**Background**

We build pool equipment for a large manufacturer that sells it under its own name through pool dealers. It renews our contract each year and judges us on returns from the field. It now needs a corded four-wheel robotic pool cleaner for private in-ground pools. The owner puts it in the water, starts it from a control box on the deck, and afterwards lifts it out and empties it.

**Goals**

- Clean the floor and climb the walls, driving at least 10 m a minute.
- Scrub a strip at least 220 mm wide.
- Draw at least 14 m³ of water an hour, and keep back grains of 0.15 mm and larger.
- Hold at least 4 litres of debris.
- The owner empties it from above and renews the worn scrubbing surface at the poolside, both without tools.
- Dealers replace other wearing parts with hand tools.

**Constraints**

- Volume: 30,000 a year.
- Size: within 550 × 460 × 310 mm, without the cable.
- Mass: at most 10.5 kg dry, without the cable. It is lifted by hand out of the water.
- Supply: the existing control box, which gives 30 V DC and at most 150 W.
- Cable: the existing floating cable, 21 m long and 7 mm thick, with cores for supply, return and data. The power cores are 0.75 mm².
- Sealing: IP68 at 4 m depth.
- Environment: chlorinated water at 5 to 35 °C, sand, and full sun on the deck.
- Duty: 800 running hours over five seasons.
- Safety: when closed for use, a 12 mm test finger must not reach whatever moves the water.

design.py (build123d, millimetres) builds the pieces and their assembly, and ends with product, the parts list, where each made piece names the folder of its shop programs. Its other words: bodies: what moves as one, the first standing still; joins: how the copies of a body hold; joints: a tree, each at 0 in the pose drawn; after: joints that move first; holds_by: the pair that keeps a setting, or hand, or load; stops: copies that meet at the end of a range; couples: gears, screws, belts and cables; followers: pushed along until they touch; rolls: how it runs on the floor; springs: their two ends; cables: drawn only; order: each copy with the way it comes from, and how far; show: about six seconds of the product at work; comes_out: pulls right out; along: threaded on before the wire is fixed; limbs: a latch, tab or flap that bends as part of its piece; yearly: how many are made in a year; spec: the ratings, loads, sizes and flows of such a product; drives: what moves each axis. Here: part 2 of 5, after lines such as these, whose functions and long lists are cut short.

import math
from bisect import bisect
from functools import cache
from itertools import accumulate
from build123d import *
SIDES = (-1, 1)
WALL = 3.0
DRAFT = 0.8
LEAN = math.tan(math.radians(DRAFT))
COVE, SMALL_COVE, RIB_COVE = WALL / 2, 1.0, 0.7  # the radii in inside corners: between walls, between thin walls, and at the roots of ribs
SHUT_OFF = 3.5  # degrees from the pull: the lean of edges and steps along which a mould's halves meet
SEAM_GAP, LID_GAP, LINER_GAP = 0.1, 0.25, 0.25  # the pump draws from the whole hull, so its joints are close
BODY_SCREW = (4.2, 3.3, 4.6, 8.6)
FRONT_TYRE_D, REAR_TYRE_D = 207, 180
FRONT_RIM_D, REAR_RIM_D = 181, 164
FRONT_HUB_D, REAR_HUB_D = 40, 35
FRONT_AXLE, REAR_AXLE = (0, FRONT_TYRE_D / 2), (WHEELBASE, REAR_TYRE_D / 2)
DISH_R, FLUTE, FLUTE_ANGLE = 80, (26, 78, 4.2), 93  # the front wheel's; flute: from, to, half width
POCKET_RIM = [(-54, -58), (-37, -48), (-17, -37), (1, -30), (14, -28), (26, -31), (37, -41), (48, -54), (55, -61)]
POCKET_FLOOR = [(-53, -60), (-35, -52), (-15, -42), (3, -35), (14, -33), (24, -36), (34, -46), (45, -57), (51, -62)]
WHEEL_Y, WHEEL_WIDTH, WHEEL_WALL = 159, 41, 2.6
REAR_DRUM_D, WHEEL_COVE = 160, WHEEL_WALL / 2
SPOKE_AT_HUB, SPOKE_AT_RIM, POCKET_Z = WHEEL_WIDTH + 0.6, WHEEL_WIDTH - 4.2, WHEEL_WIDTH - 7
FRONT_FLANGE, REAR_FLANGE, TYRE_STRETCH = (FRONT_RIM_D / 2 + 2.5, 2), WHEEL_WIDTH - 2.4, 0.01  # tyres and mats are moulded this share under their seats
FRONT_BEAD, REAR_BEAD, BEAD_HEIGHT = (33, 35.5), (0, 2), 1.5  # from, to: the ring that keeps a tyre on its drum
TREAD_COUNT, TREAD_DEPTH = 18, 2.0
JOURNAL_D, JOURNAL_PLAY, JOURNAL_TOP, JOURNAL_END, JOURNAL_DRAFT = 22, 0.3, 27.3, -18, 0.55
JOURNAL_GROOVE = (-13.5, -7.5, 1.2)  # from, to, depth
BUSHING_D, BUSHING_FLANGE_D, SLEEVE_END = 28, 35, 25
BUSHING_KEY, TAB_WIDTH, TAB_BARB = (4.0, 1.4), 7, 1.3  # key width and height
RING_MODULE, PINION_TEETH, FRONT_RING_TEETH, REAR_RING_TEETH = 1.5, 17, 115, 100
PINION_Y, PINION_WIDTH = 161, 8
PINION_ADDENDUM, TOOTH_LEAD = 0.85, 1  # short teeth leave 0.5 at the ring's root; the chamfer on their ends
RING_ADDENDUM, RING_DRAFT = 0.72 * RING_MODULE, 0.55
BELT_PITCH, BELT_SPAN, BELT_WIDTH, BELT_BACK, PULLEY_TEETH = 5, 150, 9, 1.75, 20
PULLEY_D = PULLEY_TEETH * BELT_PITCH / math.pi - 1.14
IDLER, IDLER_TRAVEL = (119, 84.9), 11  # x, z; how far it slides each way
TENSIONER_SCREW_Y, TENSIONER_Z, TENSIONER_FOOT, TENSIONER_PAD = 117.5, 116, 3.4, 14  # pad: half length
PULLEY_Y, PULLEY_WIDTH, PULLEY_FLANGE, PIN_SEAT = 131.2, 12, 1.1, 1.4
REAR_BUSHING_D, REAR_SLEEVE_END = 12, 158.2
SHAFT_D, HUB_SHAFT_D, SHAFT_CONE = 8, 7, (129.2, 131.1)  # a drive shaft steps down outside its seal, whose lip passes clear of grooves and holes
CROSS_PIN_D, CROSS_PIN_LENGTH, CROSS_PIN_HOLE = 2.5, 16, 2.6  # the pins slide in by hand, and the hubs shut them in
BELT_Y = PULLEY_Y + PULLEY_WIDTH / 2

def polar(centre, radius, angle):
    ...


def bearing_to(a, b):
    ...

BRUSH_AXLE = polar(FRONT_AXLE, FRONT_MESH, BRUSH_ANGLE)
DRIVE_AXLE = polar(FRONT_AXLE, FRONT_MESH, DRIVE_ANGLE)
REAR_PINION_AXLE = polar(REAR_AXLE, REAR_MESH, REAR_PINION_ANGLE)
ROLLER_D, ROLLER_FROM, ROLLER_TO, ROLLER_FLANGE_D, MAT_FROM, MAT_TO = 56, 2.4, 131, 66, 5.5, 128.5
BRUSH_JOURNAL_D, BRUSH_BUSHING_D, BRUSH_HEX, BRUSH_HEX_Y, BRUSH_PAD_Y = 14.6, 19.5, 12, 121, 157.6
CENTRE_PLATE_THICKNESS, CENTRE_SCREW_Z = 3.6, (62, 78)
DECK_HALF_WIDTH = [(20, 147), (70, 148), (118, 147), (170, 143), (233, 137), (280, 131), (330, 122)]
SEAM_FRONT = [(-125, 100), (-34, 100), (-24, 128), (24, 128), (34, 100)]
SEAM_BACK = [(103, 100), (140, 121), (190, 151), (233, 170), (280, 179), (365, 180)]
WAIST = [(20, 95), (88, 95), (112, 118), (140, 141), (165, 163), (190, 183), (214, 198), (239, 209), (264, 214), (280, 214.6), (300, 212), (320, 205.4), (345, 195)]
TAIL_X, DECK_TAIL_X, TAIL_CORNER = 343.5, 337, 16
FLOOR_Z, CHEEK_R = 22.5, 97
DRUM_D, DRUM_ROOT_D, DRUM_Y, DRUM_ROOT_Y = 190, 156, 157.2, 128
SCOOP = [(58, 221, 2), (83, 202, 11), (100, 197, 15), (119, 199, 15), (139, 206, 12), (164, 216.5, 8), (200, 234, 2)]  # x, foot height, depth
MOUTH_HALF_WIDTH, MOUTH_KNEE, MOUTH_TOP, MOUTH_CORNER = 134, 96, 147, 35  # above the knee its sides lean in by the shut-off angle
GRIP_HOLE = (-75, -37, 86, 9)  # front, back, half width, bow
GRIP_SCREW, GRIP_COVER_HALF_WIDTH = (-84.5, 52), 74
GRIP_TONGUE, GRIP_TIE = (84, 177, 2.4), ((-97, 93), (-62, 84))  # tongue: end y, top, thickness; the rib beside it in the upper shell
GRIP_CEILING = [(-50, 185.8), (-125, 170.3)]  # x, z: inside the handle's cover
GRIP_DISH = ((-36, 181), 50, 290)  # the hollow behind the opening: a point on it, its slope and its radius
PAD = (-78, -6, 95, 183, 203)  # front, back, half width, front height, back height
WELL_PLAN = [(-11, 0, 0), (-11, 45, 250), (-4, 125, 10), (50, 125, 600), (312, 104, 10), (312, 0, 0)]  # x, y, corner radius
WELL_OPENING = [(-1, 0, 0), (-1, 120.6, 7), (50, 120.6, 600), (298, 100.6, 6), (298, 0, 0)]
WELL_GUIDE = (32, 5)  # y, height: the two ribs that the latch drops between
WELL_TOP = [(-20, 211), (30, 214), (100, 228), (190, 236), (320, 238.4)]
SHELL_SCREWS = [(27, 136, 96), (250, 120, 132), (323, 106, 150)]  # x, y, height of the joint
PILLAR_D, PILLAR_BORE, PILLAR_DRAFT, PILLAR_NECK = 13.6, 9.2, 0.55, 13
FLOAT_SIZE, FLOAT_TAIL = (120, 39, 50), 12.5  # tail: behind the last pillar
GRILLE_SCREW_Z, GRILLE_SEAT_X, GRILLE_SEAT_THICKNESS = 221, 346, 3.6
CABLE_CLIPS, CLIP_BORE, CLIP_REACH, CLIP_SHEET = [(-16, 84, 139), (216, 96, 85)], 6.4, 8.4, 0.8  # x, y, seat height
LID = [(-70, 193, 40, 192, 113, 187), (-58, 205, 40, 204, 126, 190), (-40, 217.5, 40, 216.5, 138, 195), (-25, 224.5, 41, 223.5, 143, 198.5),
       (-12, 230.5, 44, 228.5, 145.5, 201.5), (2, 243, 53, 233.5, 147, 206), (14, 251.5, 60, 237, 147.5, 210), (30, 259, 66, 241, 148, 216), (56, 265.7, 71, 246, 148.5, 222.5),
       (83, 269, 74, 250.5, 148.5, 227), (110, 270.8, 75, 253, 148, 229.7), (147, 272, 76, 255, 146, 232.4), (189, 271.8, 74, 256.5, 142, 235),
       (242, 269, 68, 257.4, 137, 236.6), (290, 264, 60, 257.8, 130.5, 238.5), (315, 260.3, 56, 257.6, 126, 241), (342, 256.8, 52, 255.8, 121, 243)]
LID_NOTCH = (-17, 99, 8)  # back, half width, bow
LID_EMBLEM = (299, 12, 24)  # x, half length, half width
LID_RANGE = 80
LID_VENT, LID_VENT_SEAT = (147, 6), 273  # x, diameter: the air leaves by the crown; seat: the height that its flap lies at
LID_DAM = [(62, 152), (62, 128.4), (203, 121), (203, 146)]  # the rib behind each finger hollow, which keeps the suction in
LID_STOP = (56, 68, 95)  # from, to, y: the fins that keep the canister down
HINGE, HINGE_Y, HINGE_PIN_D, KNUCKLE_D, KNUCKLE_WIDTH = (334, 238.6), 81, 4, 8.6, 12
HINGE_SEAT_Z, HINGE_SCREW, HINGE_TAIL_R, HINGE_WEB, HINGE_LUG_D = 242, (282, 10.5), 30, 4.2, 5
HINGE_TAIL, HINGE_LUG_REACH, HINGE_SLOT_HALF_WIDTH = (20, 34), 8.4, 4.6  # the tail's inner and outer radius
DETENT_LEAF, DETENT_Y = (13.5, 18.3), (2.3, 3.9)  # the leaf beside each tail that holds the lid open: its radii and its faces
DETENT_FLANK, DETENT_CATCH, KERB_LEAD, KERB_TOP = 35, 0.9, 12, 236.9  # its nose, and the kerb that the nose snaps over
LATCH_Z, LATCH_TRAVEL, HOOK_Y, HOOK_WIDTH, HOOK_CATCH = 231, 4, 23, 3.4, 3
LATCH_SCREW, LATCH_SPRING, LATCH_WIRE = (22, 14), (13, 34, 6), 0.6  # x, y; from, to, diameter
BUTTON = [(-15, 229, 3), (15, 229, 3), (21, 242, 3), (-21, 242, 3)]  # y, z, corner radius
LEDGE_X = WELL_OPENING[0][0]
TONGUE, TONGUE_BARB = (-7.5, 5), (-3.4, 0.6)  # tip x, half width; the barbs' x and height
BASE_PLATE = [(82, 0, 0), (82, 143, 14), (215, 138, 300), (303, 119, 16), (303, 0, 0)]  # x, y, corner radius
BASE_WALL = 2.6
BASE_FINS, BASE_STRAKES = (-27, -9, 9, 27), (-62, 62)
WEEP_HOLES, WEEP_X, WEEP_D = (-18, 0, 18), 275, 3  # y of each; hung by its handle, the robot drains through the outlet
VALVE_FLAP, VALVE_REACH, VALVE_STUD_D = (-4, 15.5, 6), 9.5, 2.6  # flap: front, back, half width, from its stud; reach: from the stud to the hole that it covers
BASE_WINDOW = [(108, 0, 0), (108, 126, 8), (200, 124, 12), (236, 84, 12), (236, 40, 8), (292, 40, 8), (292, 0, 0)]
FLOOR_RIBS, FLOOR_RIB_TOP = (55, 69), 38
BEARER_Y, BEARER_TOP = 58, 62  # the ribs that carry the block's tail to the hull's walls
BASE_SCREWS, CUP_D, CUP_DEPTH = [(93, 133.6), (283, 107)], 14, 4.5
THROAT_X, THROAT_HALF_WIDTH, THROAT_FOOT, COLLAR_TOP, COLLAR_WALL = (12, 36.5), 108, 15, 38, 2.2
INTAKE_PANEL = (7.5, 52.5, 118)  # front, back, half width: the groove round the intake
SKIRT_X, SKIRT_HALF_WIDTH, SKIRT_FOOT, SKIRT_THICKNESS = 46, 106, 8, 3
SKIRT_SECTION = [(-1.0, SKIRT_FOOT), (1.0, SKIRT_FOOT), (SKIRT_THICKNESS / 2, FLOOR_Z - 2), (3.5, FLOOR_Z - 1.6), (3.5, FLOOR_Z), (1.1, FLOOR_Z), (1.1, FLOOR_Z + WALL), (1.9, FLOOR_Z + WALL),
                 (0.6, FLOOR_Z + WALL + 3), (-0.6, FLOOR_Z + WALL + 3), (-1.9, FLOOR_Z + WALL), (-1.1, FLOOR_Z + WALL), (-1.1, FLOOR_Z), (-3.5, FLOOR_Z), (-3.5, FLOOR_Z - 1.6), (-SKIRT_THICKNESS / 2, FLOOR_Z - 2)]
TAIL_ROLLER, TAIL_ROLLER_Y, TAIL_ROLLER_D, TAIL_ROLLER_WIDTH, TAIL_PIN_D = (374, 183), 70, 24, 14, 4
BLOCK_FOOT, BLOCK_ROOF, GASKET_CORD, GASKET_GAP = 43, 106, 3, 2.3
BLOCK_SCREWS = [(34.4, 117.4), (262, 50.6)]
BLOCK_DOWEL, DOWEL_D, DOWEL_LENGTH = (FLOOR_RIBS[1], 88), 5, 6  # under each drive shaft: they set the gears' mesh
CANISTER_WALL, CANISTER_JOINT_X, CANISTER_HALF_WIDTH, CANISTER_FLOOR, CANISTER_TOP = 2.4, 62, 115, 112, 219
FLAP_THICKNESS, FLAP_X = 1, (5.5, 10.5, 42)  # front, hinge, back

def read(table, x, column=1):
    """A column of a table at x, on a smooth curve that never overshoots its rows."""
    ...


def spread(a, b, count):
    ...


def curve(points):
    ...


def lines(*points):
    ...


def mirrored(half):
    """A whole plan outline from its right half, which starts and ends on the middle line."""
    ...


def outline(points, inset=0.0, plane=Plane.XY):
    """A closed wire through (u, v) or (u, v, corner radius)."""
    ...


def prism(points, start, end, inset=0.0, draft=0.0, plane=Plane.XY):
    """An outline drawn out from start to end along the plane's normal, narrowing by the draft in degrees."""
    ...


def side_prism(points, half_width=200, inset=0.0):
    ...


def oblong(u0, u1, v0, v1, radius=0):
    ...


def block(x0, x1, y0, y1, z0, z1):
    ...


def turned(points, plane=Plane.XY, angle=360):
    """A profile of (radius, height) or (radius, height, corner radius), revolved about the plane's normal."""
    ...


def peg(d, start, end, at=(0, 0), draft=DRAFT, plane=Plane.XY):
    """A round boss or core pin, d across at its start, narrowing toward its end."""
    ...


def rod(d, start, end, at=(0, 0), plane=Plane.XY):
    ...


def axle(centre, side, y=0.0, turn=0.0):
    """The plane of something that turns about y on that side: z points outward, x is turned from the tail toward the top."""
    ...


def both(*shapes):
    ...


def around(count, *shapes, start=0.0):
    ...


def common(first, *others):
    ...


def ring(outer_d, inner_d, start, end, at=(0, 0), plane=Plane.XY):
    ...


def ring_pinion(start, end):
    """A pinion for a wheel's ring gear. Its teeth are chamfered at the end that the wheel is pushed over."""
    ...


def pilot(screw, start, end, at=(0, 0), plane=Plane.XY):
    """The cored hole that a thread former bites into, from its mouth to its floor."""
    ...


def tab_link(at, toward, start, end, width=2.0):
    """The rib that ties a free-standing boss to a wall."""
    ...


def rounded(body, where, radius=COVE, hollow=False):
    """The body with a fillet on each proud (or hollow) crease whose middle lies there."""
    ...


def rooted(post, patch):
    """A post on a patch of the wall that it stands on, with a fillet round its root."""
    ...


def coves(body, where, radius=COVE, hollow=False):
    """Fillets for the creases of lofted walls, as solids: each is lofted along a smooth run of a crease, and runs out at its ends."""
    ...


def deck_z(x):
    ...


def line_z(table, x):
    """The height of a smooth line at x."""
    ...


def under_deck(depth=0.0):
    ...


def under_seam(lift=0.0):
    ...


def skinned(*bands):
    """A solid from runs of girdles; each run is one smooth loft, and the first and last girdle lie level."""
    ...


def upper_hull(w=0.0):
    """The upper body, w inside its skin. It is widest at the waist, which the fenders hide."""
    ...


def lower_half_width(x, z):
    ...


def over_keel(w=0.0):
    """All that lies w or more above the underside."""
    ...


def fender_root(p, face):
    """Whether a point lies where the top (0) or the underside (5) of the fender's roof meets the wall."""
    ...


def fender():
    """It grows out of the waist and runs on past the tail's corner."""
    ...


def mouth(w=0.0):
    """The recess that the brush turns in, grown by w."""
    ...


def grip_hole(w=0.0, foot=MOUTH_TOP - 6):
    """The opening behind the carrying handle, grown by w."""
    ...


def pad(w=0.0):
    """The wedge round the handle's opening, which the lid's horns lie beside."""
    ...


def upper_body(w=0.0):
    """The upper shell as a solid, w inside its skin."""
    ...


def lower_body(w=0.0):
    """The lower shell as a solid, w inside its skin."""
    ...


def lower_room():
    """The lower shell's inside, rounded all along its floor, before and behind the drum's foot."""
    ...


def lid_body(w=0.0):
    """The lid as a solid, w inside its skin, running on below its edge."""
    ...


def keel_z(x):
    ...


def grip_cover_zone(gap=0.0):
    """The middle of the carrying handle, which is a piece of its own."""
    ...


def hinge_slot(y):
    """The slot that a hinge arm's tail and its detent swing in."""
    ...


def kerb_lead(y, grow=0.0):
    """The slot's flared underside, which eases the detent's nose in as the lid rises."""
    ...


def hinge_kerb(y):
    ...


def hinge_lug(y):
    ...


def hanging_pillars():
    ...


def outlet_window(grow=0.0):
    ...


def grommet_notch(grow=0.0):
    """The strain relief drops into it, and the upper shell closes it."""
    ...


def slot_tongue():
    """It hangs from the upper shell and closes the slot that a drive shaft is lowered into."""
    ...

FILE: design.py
def upper_coves():
    """The fillets outside the upper shell: at the feet of the well's rim and the pad, behind the drums and along the fenders."""
    body, beside_pad = upper_body(), lambda p: p.X < 0 and abs(abs(p.Y) - PAD[2]) < 1.5
    rim = coves(body, lambda p: p.X > WELL_PLAN[0][0] - 1 and abs(p.Y) < WELL_PLAN[2][1] + 2 and not beside_pad(p), hollow=True)
    right = coves(body, lambda p: beside_pad(p) and p.Y > 0 and PAD[0] + 14 < p.X < PAD[1] - 4, SMALL_COVE, hollow=True)
    right += coves(body, lambda p: p.Y > MOUTH_HALF_WIDTH and (91 if p.X < 0 else 145) < p.Z < deck_z(p.X) - 4, SMALL_COVE, hollow=True)
    body = body.fuse(fender())
    return rim + both(*right, *(bead for face in (0, 5) for bead in coves(body, lambda p: fender_root(p, face), SMALL_COVE, hollow=True)))


@cache
def upper_room():
    """The upper shell's inside, rounded all along its deck and under the finger hollows."""
    room = upper_body(WALL)
    deck = coves(room, lambda p: p.X > GRIP_HOLE[0] and abs(p.Z + WALL - deck_z(p.X)) < 2 and (PAD[2] < abs(p.Y) < DECK_HALF_WIDTH[0][1] or p.X > HINGE[0] - 5))
    return room.cut(*deck, *both(*coves(room, lambda p: p.X > SCOOP[0][0] and p.Y > MOUTH_HALF_WIDTH and read(WAIST, p.X) + 9 < p.Z < deck_z(p.X) - 2 * WALL, 2 * COVE)))


def beside_grip_hole(room):
    """The room that the wall of the handle's opening leaves, with fillets at that wall's root and behind the dish."""
    room, (dish_x, dish_z) = room.cut(grip_hole(WALL, MOUTH_TOP + WALL + SEAM_GAP)), GRIP_DISH[0]
    dish = coves(room, lambda p: dish_x < p.X < WELL_PLAN[0][0] - WALL and abs(p.Y) < 60 and p.Z > dish_z - WALL, 2 * WALL)
    return room.cut(*dish, *both(*coves(room, lambda p: GRIP_HOLE[0] < p.X < WELL_PLAN[0][0] - 14 and 64 < p.Y < PAD[2] - WALL - 1 and p.Z > dish_z + 0.5)))


def make_upper_shell():
    pillars = hanging_pillars()
    lugs = [hinge_lug(HINGE_Y + side * (KNUCKLE_WIDTH / 2 + 1.95)) for side in SIDES] + [hinge_kerb(HINGE_Y)]
    (y, height), top = WELL_GUIDE, line_z(WELL_TOP, LEDGE_X)
    lugs.append(prism(oblong(WELL_PLAN[0][0] + 0.6, LEDGE_X - 0.6, y - 1, y + 1), top - 1.5, top + height, draft=1))
    tie = tab_link(*GRIP_TIE, 200, MOUTH_TOP + WALL + 0.6, 2.4)
    with BuildPart() as shell:
        add([upper_body(), *upper_coves()])
        add([under_seam(SEAM_GAP / 2), mouth()], mode=Mode.SUBTRACT)
        add(both(fender().cut(prism([(300, 100), (TAIL_X + 0.7, 100), (TAIL_X + 0.7, 133, 12), (300, 143)], 140, SEAM_BACK[-1][1] + 0.5)), *lugs)
            + [peg(BODY_SCREW[3], DECK_TAIL_X + 0.5, GRILLE_SEAT_X, (0, GRILLE_SCREW_Z), plane=Plane.YZ)])
        add(beside_grip_hole(upper_room()).cut(*both(tie)), mode=Mode.SUBTRACT)
        add(both(*(outside for outside, _ in pillars), slot_tongue()))
        add([grip_hole(), grip_cover_zone(SEAM_GAP), outlet_window(), prism(mirrored(WELL_OPENING), 202, 255, draft=-DRAFT),
             pilot(BODY_SCREW, GRILLE_SEAT_X, DECK_TAIL_X - 3, (0, GRILLE_SCREW_Z), Plane.YZ),
             *both(hinge_slot(HINGE_Y), kerb_lead(HINGE_Y), rod(HINGE_PIN_D - 0.08, HINGE_Y - 12, HINGE_Y + 12, plane=axle(HINGE, 1)), *(hole for _, holes in pillars for hole in holes))], mode=Mode.SUBTRACT)
    return shell.part


def tongue_span(top):
    return prism(oblong(-125, GRIP_HOLE[0] + 2, GRIP_COVER_HALF_WIDTH - 5, GRIP_TONGUE[0]), MOUTH_TOP + WALL + SEAM_GAP, top, draft=DRAFT)


def make_handle_cover():
    # A tongue at each end lies behind the upper shell's nose, which takes the lift; the screws only keep it seated.
    roof, (_, top, thick), y, end = MOUTH_TOP + WALL, GRIP_TONGUE, GRIP_SCREW[1], GRIP_COVER_HALF_WIDTH
    foot = roof + SEAM_GAP
    rib = lambda y0, y1: prism(oblong(-125, -50, y0, y1), foot, 200, draft=-0.55)
    back = upper_hull(WALL + 0.15 + thick)
    ribs = both(rib(y - 0.6, y + 0.6), rib(end - 5.2, end - 4), tongue_span(200).cut(back))
    channel = common(upper_hull(WALL), grip_cover_zone(5), side_prism([(-125, 140), (-50, 140), *GRIP_CEILING])).cut(grip_hole(WALL, foot))
    room = channel.cut(*coves(channel, lambda p: p.Z > top and abs(p.Y) < end + 2.5)).cut(*both(peg(BODY_SCREW[3] - 0.6, roof, 200, GRIP_SCREW, -0.55)), *ribs)
    with BuildPart() as cover:
        add(common(upper_body(), grip_cover_zone(-SEAM_GAP)))
        add([room, mouth(), grip_hole(), *both(pilot(BODY_SCREW, roof, roof + 29.5, GRIP_SCREW))], mode=Mode.SUBTRACT)
        add(both(common(upper_hull(WALL + 0.15), tongue_span(top)).cut(back)))
    return cover.part


def sleeve_bore_r(z):
    return BUSHING_D / 2 - (SLEEVE_END - z) * math.tan(math.radians(JOURNAL_DRAFT))


def wheel_wall_y(centre, x, z):
    """The outer face of the lower shell behind a wheel."""
    return DRUM_Y + LEAN * (z - SEAM_FRONT[0][1]) if centre == FRONT_AXLE else lower_half_width(x, z)


def wheel_wall_z(centre):
    """The inner face of the lower shell just above a wheel's sleeve, in the wheel's own z."""
    return wheel_wall_y(centre, centre[0] + TAB_WIDTH / 2, centre[1] + BUSHING_D / 2) - WALL - WHEEL_Y


def rooted_sleeve(centre, outside, reach=43):
    """A sleeve on a patch of its wall, with fillets at its own root and along its gussets."""
    def level(z):
        face = [Vector(x, wheel_wall_y(centre, x, z) - 0.08, z) for x in spread(centre[0] - reach - 1, centre[0] + reach + 1, 7)]
        return Wire([curve(face), *lines(face[-1], face[-1] - Vector(0, 18), face[0] - Vector(0, 18), face[0])])

    patch = common(Solid.make_loft([level(centre[1] + way * (reach + 1)) for way in SIDES], ruled=True), rod(2 * reach, 100, 200, plane=axle(centre, 1)))
    return rounded(patch.fuse(outside), lambda p: True, SMALL_COVE, hollow=True)


def wheel_sleeve(centre):
    """A wheel's bearing sleeve on the right side: (its outside with gussets, its bore with three key grooves)."""
    plane, root = axle(centre, 1, WHEEL_Y, 180), wheel_wall_z(centre) - 5
    gusset = common(prism([(15, root), (40, root), (40, root + 10), (15, SLEEVE_END - 2)], -2, 2, plane=Plane.XZ), prism(oblong(10, 45, -1.3, 1.3), root, SLEEVE_END, draft=0.55))
    outside = peg(BUSHING_FLANGE_D - 0.6, SLEEVE_END, root, draft=-0.55).fuse(*(gusset.rotate(Axis.Z, a) for a in (205, 270, 335)))
    width, height = BUSHING_KEY
    groove = prism(oblong(10, BUSHING_D / 2 + height + 0.15, -width / 2 - 0.15, width / 2 + 0.15), SLEEVE_END + 0.5, SLEEVE_END - 16, draft=JOURNAL_DRAFT)
    lead_in = peg(BUSHING_D + 1.8, SLEEVE_END + 0.2, SLEEVE_END - 2, draft=30)
    bore = peg(2 * sleeve_bore_r(SLEEVE_END + 1), SLEEVE_END + 1, root - 3, draft=JOURNAL_DRAFT).fuse(lead_in, *(groove.rotate(Axis.Z, a) for a in (0, 180, 270)))
    return plane * outside, plane * bore


def brush_seat(grow=0.0):
    """The keyed holes through cheek and liner that carry a brush bushing, in the brush's own coordinates."""
    top = BRUSH_PAD_Y + 0.5
    return peg(BRUSH_BUSHING_D + 2 * grow, top, ROLLER_TO + 0.3, draft=JOURNAL_DRAFT).fuse(prism(oblong(8, BRUSH_BUSHING_D / 2 + 1.1, -1.6, 1.6), top, top - 7, -grow, JOURNAL_DRAFT))


def drive_slot():
    x, z = DRIVE_AXLE
    return prism([(x - 5.5, z - 5.5, 5.3), (x + 5.5, z - 5.5, 5.3), (x + 7.5, 110), (x - 7.5, 110)], -170, -150, plane=Plane.XZ)


def throat_plan():
    r = (THROAT_X[1] - THROAT_X[0]) / 2
    return oblong(*THROAT_X, -THROAT_HALF_WIDTH, THROAT_HALF_WIDTH, r - 0.2)


def cup(at, top, foot, d=CUP_D):
    """A hollow screw seat that rises from an underside: (its outside, the screw's well)."""
    return peg(d, top, foot, at, -PILLAR_DRAFT), peg(d - 4.6, top - WALL, foot - 4, at, -PILLAR_DRAFT)


def base_cup_z(x):
    return keel_z(x) + CUP_DEPTH + WALL


def dowel_socket(side):
    """The hole for one of the block's dowels; the left one is a slot across the robot."""
    (x, y), r, top = BLOCK_DOWEL, DOWEL_D / 2 + 0.03, BLOCK_FOOT - WALL
    reach = r + (0.5 if side < 0 else 0)
    plan = oblong(x - r, x + r, side * y - reach, side * y + reach, r - 0.1)
    return prism(plan, top + 0.1, FLOOR_Z + WALL, draft=0.55).fuse(prism(plan, top + 0.1, top - 0.6, -0.6, 45))


def on_floor(post, at):
    """A post of the lower shell with its root, which lies higher over the base plate."""
    w = WALL + BASE_WALL * (BASE_PLATE[0][0] < at[0] < BASE_PLATE[-1][0])
    return rooted(common(post, over_keel(w - 0.5)), common(rod(CUP_D + 8, 10, 120, at), over_keel(w - 1)).cut(over_keel(w - 0.05)))


def make_lower_shell():
    floor, roof = FLOOR_Z + WALL, MOUTH_TOP + WALL
    sleeves = [wheel_sleeve(centre) for centre in (FRONT_AXLE, REAR_AXLE)]
    rear = axle(REAR_PINION_AXLE, 1)
    # Inside: pillars, seats for the block and the base plate, the intake's collar and ribs across the floor.
    standing, wells = [], []
    for x, y, z in SHELL_SCREWS:
        outside, bore = cup((x, y), z, 12, PILLAR_D)
        standing += [on_floor(outside, (x, y)), ring(PILLAR_D - 0.6, BODY_SCREW[3] + 0.2, z - 1, z + 2, (x, y))]
        wells += [bore, rod(BODY_SCREW[2], z - 4, z + 1, (x, y))]
    for at in BLOCK_SCREWS:
        outside, bore = cup(at, BLOCK_FOOT - WALL, 12)
        standing.append(on_floor(outside, at))
        wells += [bore, rod(BODY_SCREW[2], 30, BLOCK_FOOT, at)]
    x = BLOCK_SCREWS[1][0]
    standing += [peg(DOWEL_D + 5, BLOCK_FOOT - WALL, 20, BLOCK_DOWEL, -DRAFT), prism(oblong(x - 22, 350, BEARER_Y - 0.8, BEARER_Y + 0.8), BEARER_TOP, 30, draft=-0.55),
                 prism(oblong(x - 0.8, x + 0.8, BEARER_Y, 160), BEARER_TOP - 1, 30, draft=-0.55)]
    for x, y in BASE_SCREWS:
        z = base_cup_z(x)
        standing += [peg(CUP_D + 5.2, z + 2.4, 12, (x, y), -2), peg(BODY_SCREW[3], z + 2, z + 15, (x, y))]
        wells += [peg(CUP_D + 0.6, z, 12, (x, y), -2), pilot(BODY_SCREW, z, z + 15, (x, y))]
    ribs = [prism(oblong(x - 0.8, x + 0.8, -160, 160), FLOOR_RIB_TOP, 20, draft=-DRAFT) for x in FLOOR_RIBS]
    inner = lower_room().cut(*both(*standing), prism(throat_plan(), 20, COLLAR_TOP, -COLLAR_WALL, DRAFT), *ribs)
    # The liner of the mouth stands on above the seam, inside the upper shell's nose.
    kept = under_seam(-SEAM_GAP / 2).fuse(common(mouth(WALL + 2), upper_hull(WALL + LINER_GAP)))
    x, y, z = CABLE_CLIPS[0]
    panel = oblong(*INTAKE_PANEL[:2], -INTAKE_PANEL[2], INTAKE_PANEL[2], 6)
    with BuildPart() as shell:
        add(lower_body())
        add(both(*(rooted_sleeve(centre, outside) for centre, (outside, _) in zip((FRONT_AXLE, REAR_AXLE), sleeves)), peg(REAR_BUSHING_D + 5.4, REAR_SLEEVE_END, 144, draft=-DRAFT, plane=rear), rod(25, BRUSH_PAD_Y - 2.5, BRUSH_PAD_Y, plane=axle(BRUSH_AXLE, 1))))
        add(inner, mode=Mode.SUBTRACT)
        add(kept, mode=Mode.INTERSECT)
        add(peg(BODY_SCREW[3] - 0.6, z, 105, (x, y), -0.55).fuse(tab_link((x, y), (x - 11, y), 105, z - 1, 2.4)).cut(mouth(WALL / 2)))
        add([grip_hole(), grommet_notch(), *(dowel_socket(side) for side in SIDES), prism(panel, 20, FLOOR_Z + 0.6).cut(prism(panel, 19, floor, 1.2)),
             outlet_window(), prism(mirrored(BASE_WINDOW), 15, 50, draft=-DRAFT), prism(throat_plan(), 18, COLLAR_TOP + 1, -0.25, -0.55),
             prism(oblong(SKIRT_X - 1.1, SKIRT_X + 1.1, -SKIRT_HALF_WIDTH - 0.3, SKIRT_HALF_WIDTH + 0.3), 18, floor + 1, draft=-DRAFT), pilot(BODY_SCREW, z, z - 14, (x, y)), peg(4.2, 110, z - 13, (x, y), 0.55),
             *(rod(BODY_SCREW[2], 0, 9, (0, z), Plane.YZ) for z in CENTRE_SCREW_Z),
             *both(*wells, *(bore for _, bore in sleeves), axle(BRUSH_AXLE, 1, 0, 90) * brush_seat(), drive_slot(), peg(REAR_BUSHING_D, REAR_SLEEVE_END, 143, draft=JOURNAL_DRAFT, plane=rear),
                   rod(BODY_SCREW[2], MOUTH_TOP - 1, roof + 1, GRIP_SCREW))], mode=Mode.SUBTRACT)
    return shell.part


def make_base_plate():
    def fin(y, front, back, depth, half):
        blade = side_prism([(front, keel_z(front) + 1.5), (front + 0.7 * (back - front), keel_z(back) - depth, 60), (back, keel_z(back) - depth, 3), (back + 3, keel_z(back) + 1.7)])
        return common(blade, prism(oblong(80, 320, y - half, y + half), 42, 15, draft=1))

    x, y, z = CABLE_CLIPS[1]
    seats = [cup(at, base_cup_z(at[0]), 15, CUP_D - 0.2) for at in BASE_SCREWS]
    gussets = [tab_link((x, y), toward, 20, z - 16, 2.4) for toward in ((x - 13, y), (x, y - 13))]
    ribs = [prism(oblong(u - 0.9, u + 0.9, -v, v), 38, 20, draft=-0.55) for u, v in ((125, 118), (155, 118), (185, 116))]
    with BuildPart() as plate:
        add(common(prism(mirrored(BASE_PLATE), 10, 110, -0.8, 3), over_keel()).cut(over_keel(BASE_WALL)))
        add([common(feature, over_keel(1)) for feature in (*both(*(outside for outside, _ in seats)), *ribs, *gussets, peg(BODY_SCREW[3] - 0.6, z, 20, (x, y), -0.55))])
        add([*(fin(y, 180, 286, 6, 1.3) for y in BASE_FINS), *(fin(y, 100, 190, 4.5, 1.2) for y in BASE_STRAKES)])
        add([*both(*(bore for _, bore in seats), *(rod(BODY_SCREW[2], 20, 50, at) for at in BASE_SCREWS)),
             pilot(BODY_SCREW, z, z - 14, (x, y)), peg(4, 20, z - 13, (x, y), 0.55),
             *both(*(peg(10, 20, 45, at, -DRAFT) for at in (SHELL_SCREWS[1][:2], BLOCK_SCREWS[1]))),
             *(peg(WEEP_D, 30, 45, (u, v), -DRAFT) for u in (WEEP_X - VALVE_REACH, WEEP_X) for v in WEEP_HOLES)], mode=Mode.SUBTRACT)
    return plate.part

def make_float():
    # It hangs on the two rear pillars of the upper shell and sits on the last of the lower; its origin is at that one.
    length, width, height = FLOAT_SIZE
    step, span = PILLAR_NECK - 2.2, math.dist(SHELL_SCREWS[1][:2], SHELL_SCREWS[2][:2])
    with BuildPart() as foam:
        with BuildSketch():
            with Locations((FLOAT_TAIL - length / 2, 0)):
                RectangleRounded(length, width, 14)
        extrude(amount=height, taper=1)
        fillet(foam.faces().sort_by(Axis.Z)[-1].edges(), 2)
        add([peg(BODY_SCREW[3] + 0.4, 0, step + 1, draft=-1), peg(PILLAR_D + 0.4, step, height + 1, draft=-1), peg(PILLAR_D + 0.8, 0, height + 1, (-span, 0), -1)], mode=Mode.SUBTRACT)
    return foam.part


def make_skirt_strip():
    # The blade behind the intake; its arrow-shaped bead snaps through a slot in the floor.
    with BuildPart() as strip:
        with BuildSketch(Plane.XZ):
            Polygon(*SKIRT_SECTION, align=None)
        extrude(amount=SKIRT_HALF_WIDTH, both=True)
    return strip.part


def valve_plan(x=0.0):
    """A valve flap's outline, with its stud at x."""
    front, back, half_width = VALVE_FLAP
    return oblong(x + front, x + back, -half_width, half_width, 3)


def make_valve_flap():
    # It lies outside over a vent or weep hole. Air and water push it open, and the pump's suction shuts it.
    r, neck = VALVE_STUD_D / 2, BASE_WALL + 0.05
    with BuildPart() as flap:
        add(prism(valve_plan(), -FLAP_THICKNESS, 0))
        add(turned([(0, -0.5), (r, -0.5), (r, neck), (r + 0.8, neck), (r + 0.8, neck + 0.4), (r - 0.5, neck + 2), (0, neck + 2)]))
    return flap.part


# ---------------------------------------------------------------- lid, hinges and latch

def button_window(grow=0.0):
    return prism(BUTTON, -30, 9, -grow, plane=Plane.YZ)


def under_lid(gap=LID_GAP):
    """What lies under the lid's edge, which follows the deck."""
    return under_deck(-gap).translate((-0.2, 0, 0))


def lid_heel():
    """What is cut from the lid's back edge, so that it swings clear of the deck."""
    return side_prism([(HINGE[0] - 2, 230), (370, 230), (370, HINGE[1] + 8), (HINGE[0] + 2.5, HINGE[1] - 0.5, 3)])


def lid_notch():
    """Room for a knuckle in the lid's back."""
    half, top = KNUCKLE_WIDTH / 2 + 4.3, HINGE[1] + 5.4
    return prism([(HINGE_Y - half - 1.3, 225), (HINGE_Y + half + 1.3, 225), (HINGE_Y + half, top, 1), (HINGE_Y - half, top, 1)], HINGE[0] - 8, 350, plane=Plane.YZ)


def lid_vent():
    """The vent, with a flat seat for its flap and a hole for the flap's stud."""
    x, d = LID_VENT
    holes = [peg(size, read(LID, x) - 6, read(LID, x) + 4, (at, 0), -1) for size, at in ((d, x), (WEEP_D, x - VALVE_REACH))]
    return prism(valve_plan(x - VALVE_REACH), LID_VENT_SEAT, LID_VENT_SEAT + 3.5, -0.4, -DRAFT).fuse(*holes)


def lid_dam():
    plan = [(x, y, 6 if 0 < k < 3 else 0) for k, (x, y) in enumerate(LID_DAM)]
    return prism(plan, 210, 260, -0.4, -0.55).cut(prism([(x, y + 10 * (not r), r) for x, y, r in plan], 209, 261, 0.6, 0.55))


def hinge_ribs():
    """A hinge arm's flange bears on them. The long one runs on over the arm into the lid's back."""
    foot = HINGE_SEAT_Z + 0.12
    long = common(prism(oblong(258, 345, HINGE_Y - 0.8, HINGE_Y + 0.8), foot, 275, draft=-0.55), side_prism([(250, foot), (309, foot), (314, foot + 3), (350, foot + 3), (350, 280), (250, 280)]))
    return [long, prism(oblong(303, 304.6, HINGE_Y - 9, HINGE_Y + 9), foot, 275, draft=-0.55)]


def make_lid():
    (x, y), (_, spring_to, spring_d), top = LATCH_SCREW, LATCH_SPRING, LATCH_Z + WALL + 0.2
    hinge_bosses = [(HINGE_SCREW[0], HINGE_Y + side * HINGE_SCREW[1]) for side in SIDES]
    rib = lambda x0, x1, y0, y1, foot: prism(oblong(x0, x1, y0, y1), foot, 275, draft=-0.55)
    bosses = both(peg(BODY_SCREW[3] - 0.8, LATCH_Z - 0.2, 275, (x, y), -0.55), *(peg(BODY_SCREW[3] - 0.8, HINGE_SEAT_Z, 275, at, -0.55) for at in hinge_bosses))
    inside = both(rib(11, 46, y + 6.6, y + 7.8, top), rib(spring_to - 5, spring_to + 1, spring_d / 2 + 0.5, spring_d / 2 + 1.7, top),
                  *hinge_ribs(), lid_dam(), rib(*LID_STOP[:2], LID_STOP[2] - 0.7, LID_STOP[2] + 0.7, CANISTER_TOP + 3.4))
    inside += [rib(spring_to, spring_to + 1.4, -spring_d / 2 - 1.5, spring_d / 2 + 1.5, top), rib(spring_to - 18, spring_to + 1, -0.6, 0.6, top + spring_d + 0.4)]
    room = rounded(lid_body(WALL).cut(*bosses), lambda p: any(math.dist((p.X, abs(p.Y)), at) < BODY_SCREW[3] for at in (LATCH_SCREW, *hinge_bosses)), RIB_COVE)
    centre, length, width = LID_EMBLEM
    emblem = Solid.make_loft([Wire([Edge.make_ellipse(width - inset, length - inset, Plane((centre, 0, read(LID, centre) + lift), x_dir=(0, 1, 0), z_dir=(0.16, 0, 1)))]) for inset, lift in ((0, -1.6), (1.8, 1.5))], ruled=True)
    with BuildPart() as lid:
        add([lid_body(), emblem])
        add([under_lid(), pad(-LID_GAP), lid_heel()], mode=Mode.SUBTRACT)
        add(room.cut(*coves(room, lambda p: p.Z > read(LID, p.X, 5) + 2 and abs(p.Y) < LID_NOTCH[1] + 14)).cut(*inside), mode=Mode.SUBTRACT)
        add([button_window(0.3), lid_vent(), *both(lid_notch(), pilot(BODY_SCREW, LATCH_Z - 1, read(LID, x) - 3.6, (x, y)), *(pilot(BODY_SCREW, HINGE_SEAT_Z, 254.2, at) for at in hinge_bosses))], mode=Mode.SUBTRACT)
    return lid.part


def shut_angle(radius, height):
    """Where a point of a hinge arm hangs with the lid shut, which with the lid open stands at that height."""
    return 180 + math.degrees(math.asin((HINGE[1] - height) / radius)) + LID_RANGE


def hinge_beam(half_width):
    r = KNUCKLE_D / 2
    return side_prism([(258, HINGE_SEAT_Z - 1), (264, HINGE[1] - r, 6), (296, HINGE[1] - r - 3, 30), (306, HINGE[1] - 17), (312, HINGE[1] - r), (HINGE[0], HINGE[1] - r + 0.3), (HINGE[0], HINGE[1] + r - 0.3), (306, HINGE_SEAT_Z - 1)], half_width)


def hinge_sector(radii, faces, end):
    """A piece of a ring round the hinge, from the beam down to that angle."""
    return turned(oblong(*radii, -faces[1], -faces[0]), axle(HINGE, -1, turn=178), end - 178)


def detent():
    """A leaf that springs sideways. With the lid open its nose has snapped past the kerb and stands on top."""
    r, foot, tip, flank = sum(DETENT_LEAF) / 2, DETENT_Y[1] - 0.3, HINGE_SLOT_HALF_WIDTH + DETENT_CATCH, math.tan(math.radians(DETENT_FLANK))
    angle = shut_angle(r, KERB_TOP + DETENT_CATCH * flank + 1)
    plane = axle(polar(HINGE, r, angle), 1, turn=angle + 90)
    ramps = prism(oblong(-0.8, 0.8, -3, 3), foot, tip, -(tip - foot) * flank, DETENT_FLANK, plane)
    nose = common(ramps, hinge_sector(DETENT_LEAF, (foot, tip + 1), angle + 8))
    return [hinge_sector(DETENT_LEAF, DETENT_Y, angle + 8), common(hinge_sector(DETENT_LEAF, (0, DETENT_Y[1]), angle), hinge_beam(10)), nose]


def make_hinge_arm():
    # With the lid open the lug at the tail's end meets the underside of the well's rim.
    (x, y), angle = HINGE_SCREW, shut_angle(HINGE_TAIL_R, line_z(WELL_TOP, HINGE[0] - HINGE_TAIL_R) - WALL - HINGE_LUG_D / 2)
    flange = prism([(256, -5, 2), (x, -19, 4), (309, -5, 2), (309, 5, 2), (x, 19, 4), (256, 5, 2)], HINGE_SEAT_Z - 4, HINGE_SEAT_Z + 1)
    crowned = prism([(-20, HINGE_SEAT_Z - 2.91), (0, HINGE_SEAT_Z - 3.1), (20, HINGE_SEAT_Z - 2.91), (20, HINGE_SEAT_Z - 0.09), (0, HINGE_SEAT_Z + 0.1), (-20, HINGE_SEAT_Z - 0.09)], 250, 320, plane=Plane.YZ)
    with BuildPart() as arm:
        add([common(flange, crowned), hinge_sector(HINGE_TAIL, (-HINGE_WEB / 2, HINGE_WEB / 2), angle), hinge_beam(HINGE_WEB / 2), *detent(),
             *both(peg(KNUCKLE_D, 0, KNUCKLE_WIDTH / 2, plane=axle(HINGE, 1)), peg(HINGE_LUG_D, 0, HINGE_LUG_REACH, plane=axle(polar(HINGE, HINGE_TAIL_R, angle), 1)))])
        add([rod(HINGE_PIN_D + 0.2, -10, 10, plane=axle(HINGE, 1)), *both(rod(BODY_SCREW[2], 235, 245, (x, y)))], mode=Mode.SUBTRACT)
    return arm.part


LEDGE_Z = round(line_z(WELL_TOP, LEDGE_X - HOOK_CATCH) - WALL - 0.2, 1)


def make_latch():
    # It slides back on two bosses of the lid, and its hooks let go of the well's rim. Its forked tongue snaps into the button.
    # Each hook runs back under the plate as a deep web, so that a lift by the lid doesn't swing it open.
    (tip, wide), (barb_x, barb) = TONGUE, TONGUE_BARB
    fork = [(5, 0, 0), (5, wide - 2, 1), (tip, wide - 2, 0), (tip, wide - 0.4, 0), (barb_x - 0.8, wide + barb, 0), (barb_x, wide + barb, 0), (barb_x, wide, 0)]
    (x, y), (spring_from, _, spring_d), top = LATCH_SCREW, LATCH_SPRING, LATCH_Z + WALL
    toe, back = LEDGE_X - HOOK_CATCH, LEDGE_X + 0.5
    hook = side_prism([(back + 3.4, LATCH_Z + 1), (back, LEDGE_Z), (toe, LEDGE_Z), (toe, LEDGE_Z - 1), (back + 1, LEDGE_Z - 9.5), (back + 5, LEDGE_Z - 9.5),
                       (back + 16, LATCH_Z - 11, 8), (38, LATCH_Z - 7, 3), (39, LATCH_Z + 1)])
    with BuildPart() as latch:
        with BuildSketch(Plane.XY.offset(LATCH_Z)):
            add(Face(outline(mirrored([*fork, (back + 3.6, wide, 0), (back + 3.6, HOOK_Y + 3, 0), (44, HOOK_Y + 3, 4), (44, 0, 0)]))))
            with Locations((x - LATCH_TRAVEL / 2, y), (x - LATCH_TRAVEL / 2, -y)):
                SlotCenterToCenter(LATCH_TRAVEL - 0.3, BODY_SCREW[3] - 0.4, mode=Mode.SUBTRACT)
        extrude(amount=WALL)
        add(both(common(hook, prism(oblong(-20, 50, HOOK_Y - HOOK_WIDTH / 2, HOOK_Y + HOOK_WIDTH / 2), LATCH_Z + 1, 190, draft=0.55))))
        add(prism([(spring_from - 2, -5.4), (spring_from + 4, -5.4), (spring_from + 4, -3.3), (spring_from, -3.3), (spring_from, 3.3), (spring_from + 4, 3.3), (spring_from + 4, 5.4), (spring_from - 2, 5.4)], top - 1, top + spring_d, draft=0.55))
    return latch.part


def barb_window():
    return prism(oblong(TONGUE[0] + 0.9, TONGUE_BARB[0] + 0.15, TONGUE[1] - 0.1, TONGUE[1] + 1.6), LATCH_Z + WALL + 0.05, 200, draft=-0.55)


def make_latch_button():
    face = lambda w: side_prism([(-15.8 + 1.4 * w, 228), (8, 228), (8, 243.5), (0.2 + 1.4 * w, 243.5)])
    grip = oblong(-TONGUE[1] - 0.05, TONGUE[1] + 0.05, LATCH_Z - 0.05, LATCH_Z + WALL + 0.05)
    with BuildPart() as button:
        add(common(prism(BUTTON, 2.5, -20, draft=0.6, plane=Plane.YZ), face(0)))
        socket = prism(oblong(-TONGUE[1] - 1.2, TONGUE[1] + 1.2, 225, LATCH_Z + WALL + 1.2), 3, -20, draft=-0.6, plane=Plane.YZ)
        add(common(prism(BUTTON, 3, -20, 1.7, 0.6, Plane.YZ), face(1.7)).cut(socket), mode=Mode.SUBTRACT)
        add([prism(grip, TONGUE[0], 3, 0, -0.55, Plane.YZ), *both(barb_window())], mode=Mode.SUBTRACT)
    return button.part


def make_latch_spring():
    return ring(LATCH_SPRING[2], LATCH_SPRING[2] - 2 * LATCH_WIRE, 0, LATCH_SPRING[1] - LATCH_SPRING[0])


# ---------------------------------------------------------------- wheels, tyres and bushings

def journal_r(z):
    return JOURNAL_D / 2 - (JOURNAL_TOP - z) * math.tan(math.radians(JOURNAL_DRAFT))


def spoke_pocket(size, w):
    """The hollow between two spokes, sunk by w."""
    def edge(points, z, grow, r):
        middle = Vector(8, -55)
        p = [(Vector(*q) + (Vector(*q) - middle).normalized() * grow) * size for q in points]
        p[0], p[-1] = (q.normalized() * r for q in (p[0], p[-1]))
        p = [Vector(q.X, q.Y, z) for q in p]
        return Wire([Edge.make_spline(p), Edge.make_three_point_arc(p[-1], (0, -r, z), p[0])])

    dish = DISH_R * size
    pocket = skinned([edge(POCKET_FLOOR, POCKET_Z - w, 0.5 * w, dish - 0.6 + 0.3 * w), edge(POCKET_RIM, SPOKE_AT_HUB + 0.5 - w, 0.5 + 0.7 * w, dish + 2 + 0.2 * w)])
    return pocket if w else rounded(pocket, lambda p: p.Z < POCKET_Z + 0.1, WHEEL_COVE)


def spoke_flute(size, hub, w):
    """The lens-shaped flute along a spoke, sunk by w."""
    start, end, half = (v * size for v in FLUTE)
    slope = (SPOKE_AT_HUB - SPOKE_AT_RIM) / (DISH_R * size - hub)
    plane = Plane(((start + end) / 2, 0, SPOKE_AT_HUB - slope * ((start + end) / 2 - hub) - w), x_dir=(1, 0, -slope), z_dir=(slope, 0, 1))
    lens = lambda a, b, z: plane * Wire([Edge.make_three_point_arc((-a, 0, z), (0, -b, z), (a, 0, z)), Edge.make_three_point_arc((a, 0, z), (0, b, z), (-a, 0, z))])
    flute = Solid.make_loft([lens((end - start) / 2 - 4, 1.5 + 0.3 * w, -2.3), lens((end - start) / 2 + 0.8, half + 0.6 + 0.3 * w, 0.3)], ruled=True)
    return flute if w else rounded(flute, lambda p: plane.to_local_coords(p).Z < -2, WHEEL_COVE)


def dome_r(hub_d):
    return 8 + hub_d / 5


def wheel_face(hub_d, w, rim):
    """The dished face with its three spokes, as a solid w under the skin. rim closes its profile."""
    hub, top, size = hub_d / 2, WHEEL_WIDTH, hub_d / FRONT_HUB_D
    dish, dome = DISH_R * size, dome_r(hub_d)
    profile = [(0, top + 4.6 - w), (2.4, top + 4.6 - w), (dome - 1.6 - w / 2, top + 3 - w, 7 - w), (dome - w / 2, top - 2.2 - w, 0.6), (dome + 1 + w / 2, top - 2.2 - w, 0.6),
               (hub + w / 2, SPOKE_AT_HUB - w, w / 2), (dish + w / 4, SPOKE_AT_RIM - w, WHEEL_COVE - w / 2)]
    return turned([*profile, *rim]).cut(*around(3, spoke_pocket(size, w)), *around(3, spoke_flute(size, hub, w), start=FLUTE_ANGLE))


def ring_gap(teeth, groove_z):
    """One gap of the ring gear, on +x. It runs with draft up the inside of the drum, to a round end."""
    r, flank, lean = RING_MODULE * teeth / 2, math.radians(20), math.tan(math.radians(RING_DRAFT))
    half = lambda x, z: math.pi * RING_MODULE / 4 + 0.24 - (x - r) * math.tan(flank) - z * lean / math.cos(flank)

    def section(at, top):
        p = lambda z, way: Vector(at - z * lean, way * half(at - z * lean, z), z)
        knee = top - p(top, 1).Y
        return Wire([*lines(p(knee, 1), p(-0.5, 1), p(-0.5, -1), p(knee, -1)), Edge.make_three_point_arc(p(knee, -1), p(top, 0), p(knee, 1))])

    gap = Solid.make_loft([section(r - RING_ADDENDUM - RIB_COVE, groove_z - 0.2), section(r + 1.25 * RING_MODULE, WHEEL_WIDTH - WHEEL_WALL)], ruled=True)
    return rounded(gap, lambda p: p.X > r + RING_MODULE * 0.9 and p.Z > 0, 0.3 * RING_MODULE)


def toothed(blank, gap, teeth, inner, outer):
    """A wheel with its ring gear, which lies between two radii: one pitch is cut and patterned round."""
    on_ring = lambda face: all(inner + 0.01 < math.hypot(v.X, v.Y) < outer - 0.01 for v in face.vertices())
    pitch = common(blank, turned(oblong(inner, outer, -1, WHEEL_WIDTH + 1), angle=360 / teeth).rotate(Axis.Z, -180 / teeth)).cut(gap)
    return Solid(Shell([*(face for face in blank.faces() if not on_ring(face)), *around(teeth, *filter(on_ring, pitch.faces()))])).clean()


def wheel(hub_d, teeth, drum_profile):
    (groove_from, groove_to, groove), root, tip = JOURNAL_GROOVE, RING_MODULE * (teeth / 2 + 1.25) + 0.2, RING_MODULE * teeth / 2 - RING_ADDENDUM
    crown, ceiling, dish = WHEEL_WIDTH + 2.2, WHEEL_WIDTH - WHEEL_WALL, DISH_R * hub_d / FRONT_HUB_D
    stub = [(0, JOURNAL_END), (journal_r(JOURNAL_END) - 0.8, JOURNAL_END), (journal_r(JOURNAL_END + 0.8), JOURNAL_END + 0.8), (journal_r(groove_from), groove_from),
            (journal_r(groove_from) - groove, groove_from), (journal_r(groove_from) - groove, groove_to), (journal_r(groove_to), groove_to), (journal_r(crown), crown), (0, crown)]
    dome = dome_r(hub_d)
    rib = common(prism(oblong(9.5, dome + 1, -0.65, 0.65), JOURNAL_TOP, crown, draft=-0.6), prism([(9, 20), (20, 20), (20, ceiling - 0.8), (dome - 0.8, ceiling - 0.8), (dome - 3.4, crown - 1.6), (9, crown)], -2, 2, plane=Plane.XZ))
    # Inside, the dish's wall and the ring's tips meet in a round groove.
    slant = math.radians(35)
    apex_r = tip - WHEEL_WIDTH * math.tan(math.radians(RING_DRAFT))
    apex_z = SPOKE_AT_RIM - WHEEL_WALL + (apex_r - dish - WHEEL_WALL / 4) / math.tan(slant)
    room = wheel_face(hub_d, WHEEL_WALL, [(apex_r, apex_z, RIB_COVE), (tip, 0.4 + TOOTH_LEAD), (root, 0.4), (root + 0.1, -1), (0, -1)])
    behind_spokes = coves(room, lambda p: p.Z > POCKET_Z and hub_d / 2 + 2 < math.hypot(p.X, p.Y) < dish - 1, WHEEL_COVE)
    with BuildPart() as part:
        add(wheel_face(hub_d, 0, [(dish + 3.3, WHEEL_WIDTH), *drum_profile, (0, 0)]))
        add(room.cut(*behind_spokes), mode=Mode.SUBTRACT)
        add([turned(stub), *around(6, rib)])
        add(peg(15.8, JOURNAL_END, crown - 0.8, draft=JOURNAL_DRAFT), mode=Mode.SUBTRACT)
        add(toothed(part.part, ring_gap(teeth, apex_z + RIB_COVE * (1 - 1 / math.sin(slant / 2))), teeth, tip - 2, root + 0.02), mode=Mode.REPLACE)
    return part.part


def front_drum_r(z):
    return FRONT_RIM_D / 2 + (WHEEL_WIDTH - z) * math.tan(math.radians(0.55))


def rear_drum_r(z):
    return REAR_DRUM_D / 2 - (WHEEL_WIDTH - z) * math.tan(math.radians(0.55)) - 0.6


def make_front_wheel():
    # The tyre is stretched on from outside, up to a flange at the drum's inner edge; a barbed bead bites into it.
    (r, high), (low, top) = FRONT_FLANGE, FRONT_BEAD
    bead = [(front_drum_r(top), top), (front_drum_r(low) + BEAD_HEIGHT, top - BEAD_HEIGHT), (front_drum_r(low) + BEAD_HEIGHT, low), (front_drum_r(low), low)]
    return wheel(FRONT_HUB_D, FRONT_RING_TEETH, [(front_drum_r(WHEEL_WIDTH) - 0.8, WHEEL_WIDTH), (front_drum_r(WHEEL_WIDTH - 0.8), WHEEL_WIDTH - 0.8), *bead, (front_drum_r(high), high, SMALL_COVE), (r, high), (r, 0)])


def make_rear_wheel():
    # The tyre is stretched on from inside, over the bead, up to the rim's flange.
    low, top = REAR_BEAD
    bead = [(rear_drum_r(top), top), (rear_drum_r(top) + BEAD_HEIGHT, top), (rear_drum_r(top) + BEAD_HEIGHT, top - 1), (rear_drum_r(top) + 0.5, low)]
    return wheel(REAR_HUB_D, REAR_RING_TEETH, [(REAR_RIM_D / 2, WHEEL_WIDTH, 1.2), (REAR_RIM_D / 2, REAR_FLANGE), (rear_drum_r(REAR_FLANGE), REAR_FLANGE, SMALL_COVE), *bead])


def make_front_tyre():
    r, middle, top = FRONT_TYRE_D / 2, WHEEL_WIDTH / 2, WHEEL_WIDTH + 0.4
    base, (flange_r, flange_z) = r - 0.4 - TREAD_DEPTH, FRONT_FLANGE
    # Every hollow of the tread opens toward a side. Outer half: a scallop and a notch in each pitch; inner half: two cross grooves and a nick.
    face_on = Plane((base, 0, 0), x_dir=(0, 1, 0), z_dir=(1, 0, 0))
    hollow = lambda points, turn=0: prism(points, -0.5, 5, plane=face_on).rotate(Axis.Z, turn)
    scallop = hollow([(-12, top + 1), (-12, middle + 3.5, 1.5), (-7.5, middle + 3.5, 2), (-4.5, middle + 10, 4), (4.5, middle + 10, 4), (7.5, middle + 3.5, 2), (12, middle + 3.5, 1.5), (12, top + 1)])
    notch = hollow(oblong(-3, 3, middle + 3.5, top + 4, 1.5), 180 / TREAD_COUNT)
    grooves = [hollow(oblong(v - 1.5, v + 1.5, -3, middle - 4.5), 180 / TREAD_COUNT) for v in (-4.4, 4.4)]
    with BuildPart() as tyre:
        with BuildSketch(Plane.XZ):
            add(Face(outline([(flange_r + 0.2, 0), (base - 1.2, 0), (r - 1.6, 2), (r - 0.7, middle - 1.4), (r, middle - 0.7), (r, middle + 0.7), (r - 0.7, middle + 1.4), (r - 1.2, top - 4.2),
                              (base - 0.9, top - 2.8), (base - 1.6, top, 1.8), (front_drum_r(top), top), (front_drum_r(top) * (1 - TYRE_STRETCH), top - 3.5), (front_drum_r(flange_z) * (1 - TYRE_STRETCH), flange_z, SMALL_COVE + 0.2), (flange_r + 0.2, flange_z)])))
        revolve(axis=Axis.Z)
        add(around(TREAD_COUNT, scallop, notch, *grooves, hollow(oblong(-1, 1, -3, 7))), mode=Mode.SUBTRACT)
    return tyre.part


def make_rear_tyre():
    r, top, step = REAR_TYRE_D / 2, WHEEL_WIDTH + 0.3, REAR_BEAD[1]
    clear = rear_drum_r(step) + BEAD_HEIGHT + 0.2
    with BuildPart() as tyre:
        with BuildSketch(Plane.XZ):
            add(Face(outline([(rear_drum_r(step) * (1 - TYRE_STRETCH), step + 3), (rear_drum_r(step), step), (clear, step), (clear, 0), (r - 0.8, 0, 3), (r, top / 2 - 4), (r, top / 2 + 4), (r - 0.8, top, 3), (REAR_RIM_D / 2 + 0.2, top), (REAR_RIM_D / 2 + 0.2, REAR_FLANGE),
                              (rear_drum_r(REAR_FLANGE) * (1 - TYRE_STRETCH), REAR_FLANGE, SMALL_COVE + 0.2)])))
        revolve(axis=Axis.Z)
    return tyre.part


def bushing_key(reach):
    """A key from -reach to the sleeve's groove on +x, pointed at the end that goes in first."""
    (width, height), tip = BUSHING_KEY, SLEEVE_END - 14
    plan = oblong(-reach, BUSHING_D / 2 + height, -width / 2, width / 2)
    return prism(plan, SLEEVE_END + 0.5, tip + 2, draft=JOURNAL_DRAFT).fuse(prism(plan, tip + 2, tip, 12.5 * math.tan(math.radians(JOURNAL_DRAFT)), 25))


def bushing_joint(lean):
    """The face that a half turns to its fellow. The keys butt; the shells part toward their inner ends, where sand washes out."""
    return Plane((0, 0.03, JOURNAL_TOP - 0.3), z_dir=(0, 1, math.tan(math.radians(lean))))


def half_bushing(end):
    """Half of a wheel's bearing, on +y: a flange, a lip that runs in the axle's groove, and half a key along each edge."""
    groove_from, groove_to, groove = JOURNAL_GROOVE
    inner, outer, flange = lambda z: journal_r(z) + JOURNAL_PLAY / 2, lambda z: sleeve_bore_r(z) - 0.08, JOURNAL_TOP - 0.3
    a, b, lip = groove_from + 0.3, groove_to - 2.7, journal_r(groove_from) - groove + 0.25
    shell = turned([(inner(flange), flange), (BUSHING_FLANGE_D / 2, flange), (BUSHING_FLANGE_D / 2, SLEEVE_END), (outer(SLEEVE_END), SLEEVE_END), (outer(end + 1), end + 1), (outer(end) - 0.8, end),
                    (inner(a) + (a - end) / 90, end), (inner(a), a), (lip, a), (lip, b), (inner(b), b + 2)], angle=180)
    keys = bushing_key(BUSHING_D / 2 + BUSHING_KEY[1]).cut(peg(BUSHING_D - 2, 0, 30, draft=JOURNAL_DRAFT))
    return shell.split(bushing_joint(SHUT_OFF), Keep.TOP).fuse(*keys.split(bushing_joint(JOURNAL_DRAFT), Keep.TOP))


def make_half_bushing():
    with BuildPart() as bushing:
        add(half_bushing(JOURNAL_GROOVE[0] - 1.5))
        add(bushing_key(0).cut(rod(BUSHING_D - 2, 0, 30)).rotate(Axis.Z, 90))
    return bushing.part


def locking_bushing(centre):
    """The half with the tab, whose barb springs out behind the shell's wall."""
    catch = wheel_wall_z(centre) - 0.25
    end, root, r = min(catch - 6, JOURNAL_GROOVE[0] - 1.5), catch + 19, sleeve_bore_r(catch) - 0.08
    tip = catch - 4
    behind = prism([(0, end - 1), (20, end - 1), (20, tip), (r - 1.5, tip), (r - 1.5 - (root - tip) * LEAN, root), (0, root)], -TAB_WIDTH / 2 - 0.5, TAB_WIDTH / 2 + 0.5, plane=Plane.YZ)
    with BuildPart() as bushing:
        add(half_bushing(end))
        add([*(block(side * TAB_WIDTH / 2, side * (TAB_WIDTH / 2 + 1.2), 0, 20, end - 1, root) for side in SIDES), behind], mode=Mode.SUBTRACT)
        add(common(turned([(r - 0.9, catch), (r + TAB_BARB, catch), (r + TAB_BARB, catch - 0.8), (r - 0.3, tip + 0.2), (r - 0.9, tip + 0.2)], angle=180), block(0.2 - TAB_WIDTH / 2, TAB_WIDTH / 2 - 0.2, 0, 20, end, root)))
    return bushing.part


def make_front_locking_bushing():
    return locking_bushing(FRONT_AXLE)


def make_rear_locking_bushing():
    return locking_bushing(REAR_AXLE)


# ---------------------------------------------------------------- pinions, belts and shafts

def pin_slot():
    """The slot in a hub's face that takes the shaft's cross pin; its flared mouth centres the pin."""
    plan = oblong(-CROSS_PIN_LENGTH / 2 - 0.2, CROSS_PIN_LENGTH / 2 + 0.2, -CROSS_PIN_D / 2 - 0.05, CROSS_PIN_D / 2 + 0.05)
    return prism(plan, -1, PIN_SEAT + CROSS_PIN_D / 2).fuse(prism(plan, -0.1, 0.6, -0.5, 40))


def shaft_bore(start, end, d=HUB_SHAFT_D):
    r = d / 2 + 0.05
    return turned([(0, start), (r + 0.4, start), (r, start + 0.4), (r, end), (0, end)])


def make_drive_pinion():
    with BuildPart() as pinion:
        add(ring_pinion(0, PINION_WIDTH))
        add([shaft_bore(0, PINION_WIDTH), pin_slot(), turned([(6.3, 3.9), (8.7, 3.9), (8.8, PINION_WIDTH), (6.2, PINION_WIDTH)])], mode=Mode.SUBTRACT)
    return pinion.part


def make_pulley():
    r, flange = PULLEY_D / 2, PULLEY_FLANGE
    groove = prism([(r - 2.15, -1.45, 1.2), (r + 1, -1.9), (r + 1, 1.9), (r - 2.15, 1.45, 1.2)], flange, PULLEY_WIDTH + 1, draft=-0.55)
    with BuildPart() as pulley:
        add(turned([(0, 0), (r + 1.8, 0), (r + 1.8, flange - 0.3), (r + 0.05, flange), (r - 0.05, PULLEY_WIDTH), (0, PULLEY_WIDTH)]))
        add([*around(PULLEY_TEETH, groove), shaft_bore(0, PULLEY_WIDTH), pin_slot(), turned([(6.3, 3.9), (10.9, 3.9), (11, PULLEY_WIDTH), (6.2, PULLEY_WIDTH)])], mode=Mode.SUBTRACT)
    return pulley.part


def belt_loop(height):
    """The line that runs so high over both pulleys' tips and dips under the idler. Its origin is the drive shaft's axis."""
    r, under_idler = PULLEY_D / 2 + height, TAIL_ROLLER_D / 2 + 0.03 + BELT_BACK - height
    front, rear, idler = ((x - DRIVE_AXLE[0], z - DRIVE_AXLE[1]) for x, z in (DRIVE_AXLE, REAR_PINION_AXLE, IDLER))
    leave, meet = (bearing_to(at, idler) + way * math.degrees(math.acos((r + under_idler) / math.dist(at, idler))) for at, way in ((front, 1), (rear, -1)))
    low = bearing_to(front, rear) - 90
    arcs = [[polar(at, radius, a) for a in angles] for at, radius, angles in ((front, r, (low, 180, leave)), (idler, under_idler, (leave + 180, (leave + meet) / 2 + 180, meet + 180)), (rear, r, (meet, 0, low)))]
    return Face(Wire([edge for arc, following in zip(arcs, arcs[1:] + arcs[:1]) for edge in (Edge.make_three_point_arc(*arc), Edge.make_line(arc[2], following[0]))]))


def make_belt():
    with BuildPart() as belt:
        with BuildSketch():
            add(belt_loop(BELT_BACK))
            add(belt_loop(0.03), mode=Mode.SUBTRACT)
        extrude(amount=BELT_WIDTH / 2, both=True)
    return belt.part


def tensioner_pin_hole(reach):
    return rod(TAIL_PIN_D - 0.04, BELT_Y - 12, reach, plane=axle((0, IDLER[1]), 1))


def make_belt_tensioner():
    # A fork for the idler, which is a tail roller. It slides along its pad on the block: toward the nose the belt tightens.
    y, top, half = TENSIONER_SCREW_Y, TENSIONER_Z + TENSIONER_FOOT, IDLER_TRAVEL + 6
    inner, outer = (BELT_Y + way * (TAIL_ROLLER_WIDTH / 2 + 1.9) for way in SIDES)
    cheek = side_prism([(-half + 2, top - 1), (-5, IDLER[1] - 5.5, 4.5), (5, IDLER[1] - 5.5, 4.5), (half - 2, top - 1)])
    with BuildPart() as fork:
        add(prism(oblong(-half, half, y - BODY_SCREW[3] / 2, outer + 2.2, 2), TENSIONER_Z, top, draft=1))
        add([common(cheek, prism(oblong(-half, half, v - 1.75, v + 1.75), top - 1, IDLER[1] - 7, draft=0.55)) for v in (inner, outer)])
        add(prism(oblong(2 - half, half - 2, y + BODY_SCREW[3] / 2 + 0.15, y + BODY_SCREW[3] / 2 + 2.2), TENSIONER_Z + 1, TENSIONER_Z - 3, draft=1))
        add([prism(oblong(-IDLER_TRAVEL - 2.3, IDLER_TRAVEL + 2.3, y - 2.3, y + 2.3, 2.2), TENSIONER_Z - 1, top + 1, draft=-1), tensioner_pin_hole(BELT_Y + 12)], mode=Mode.SUBTRACT)
    return fork.part
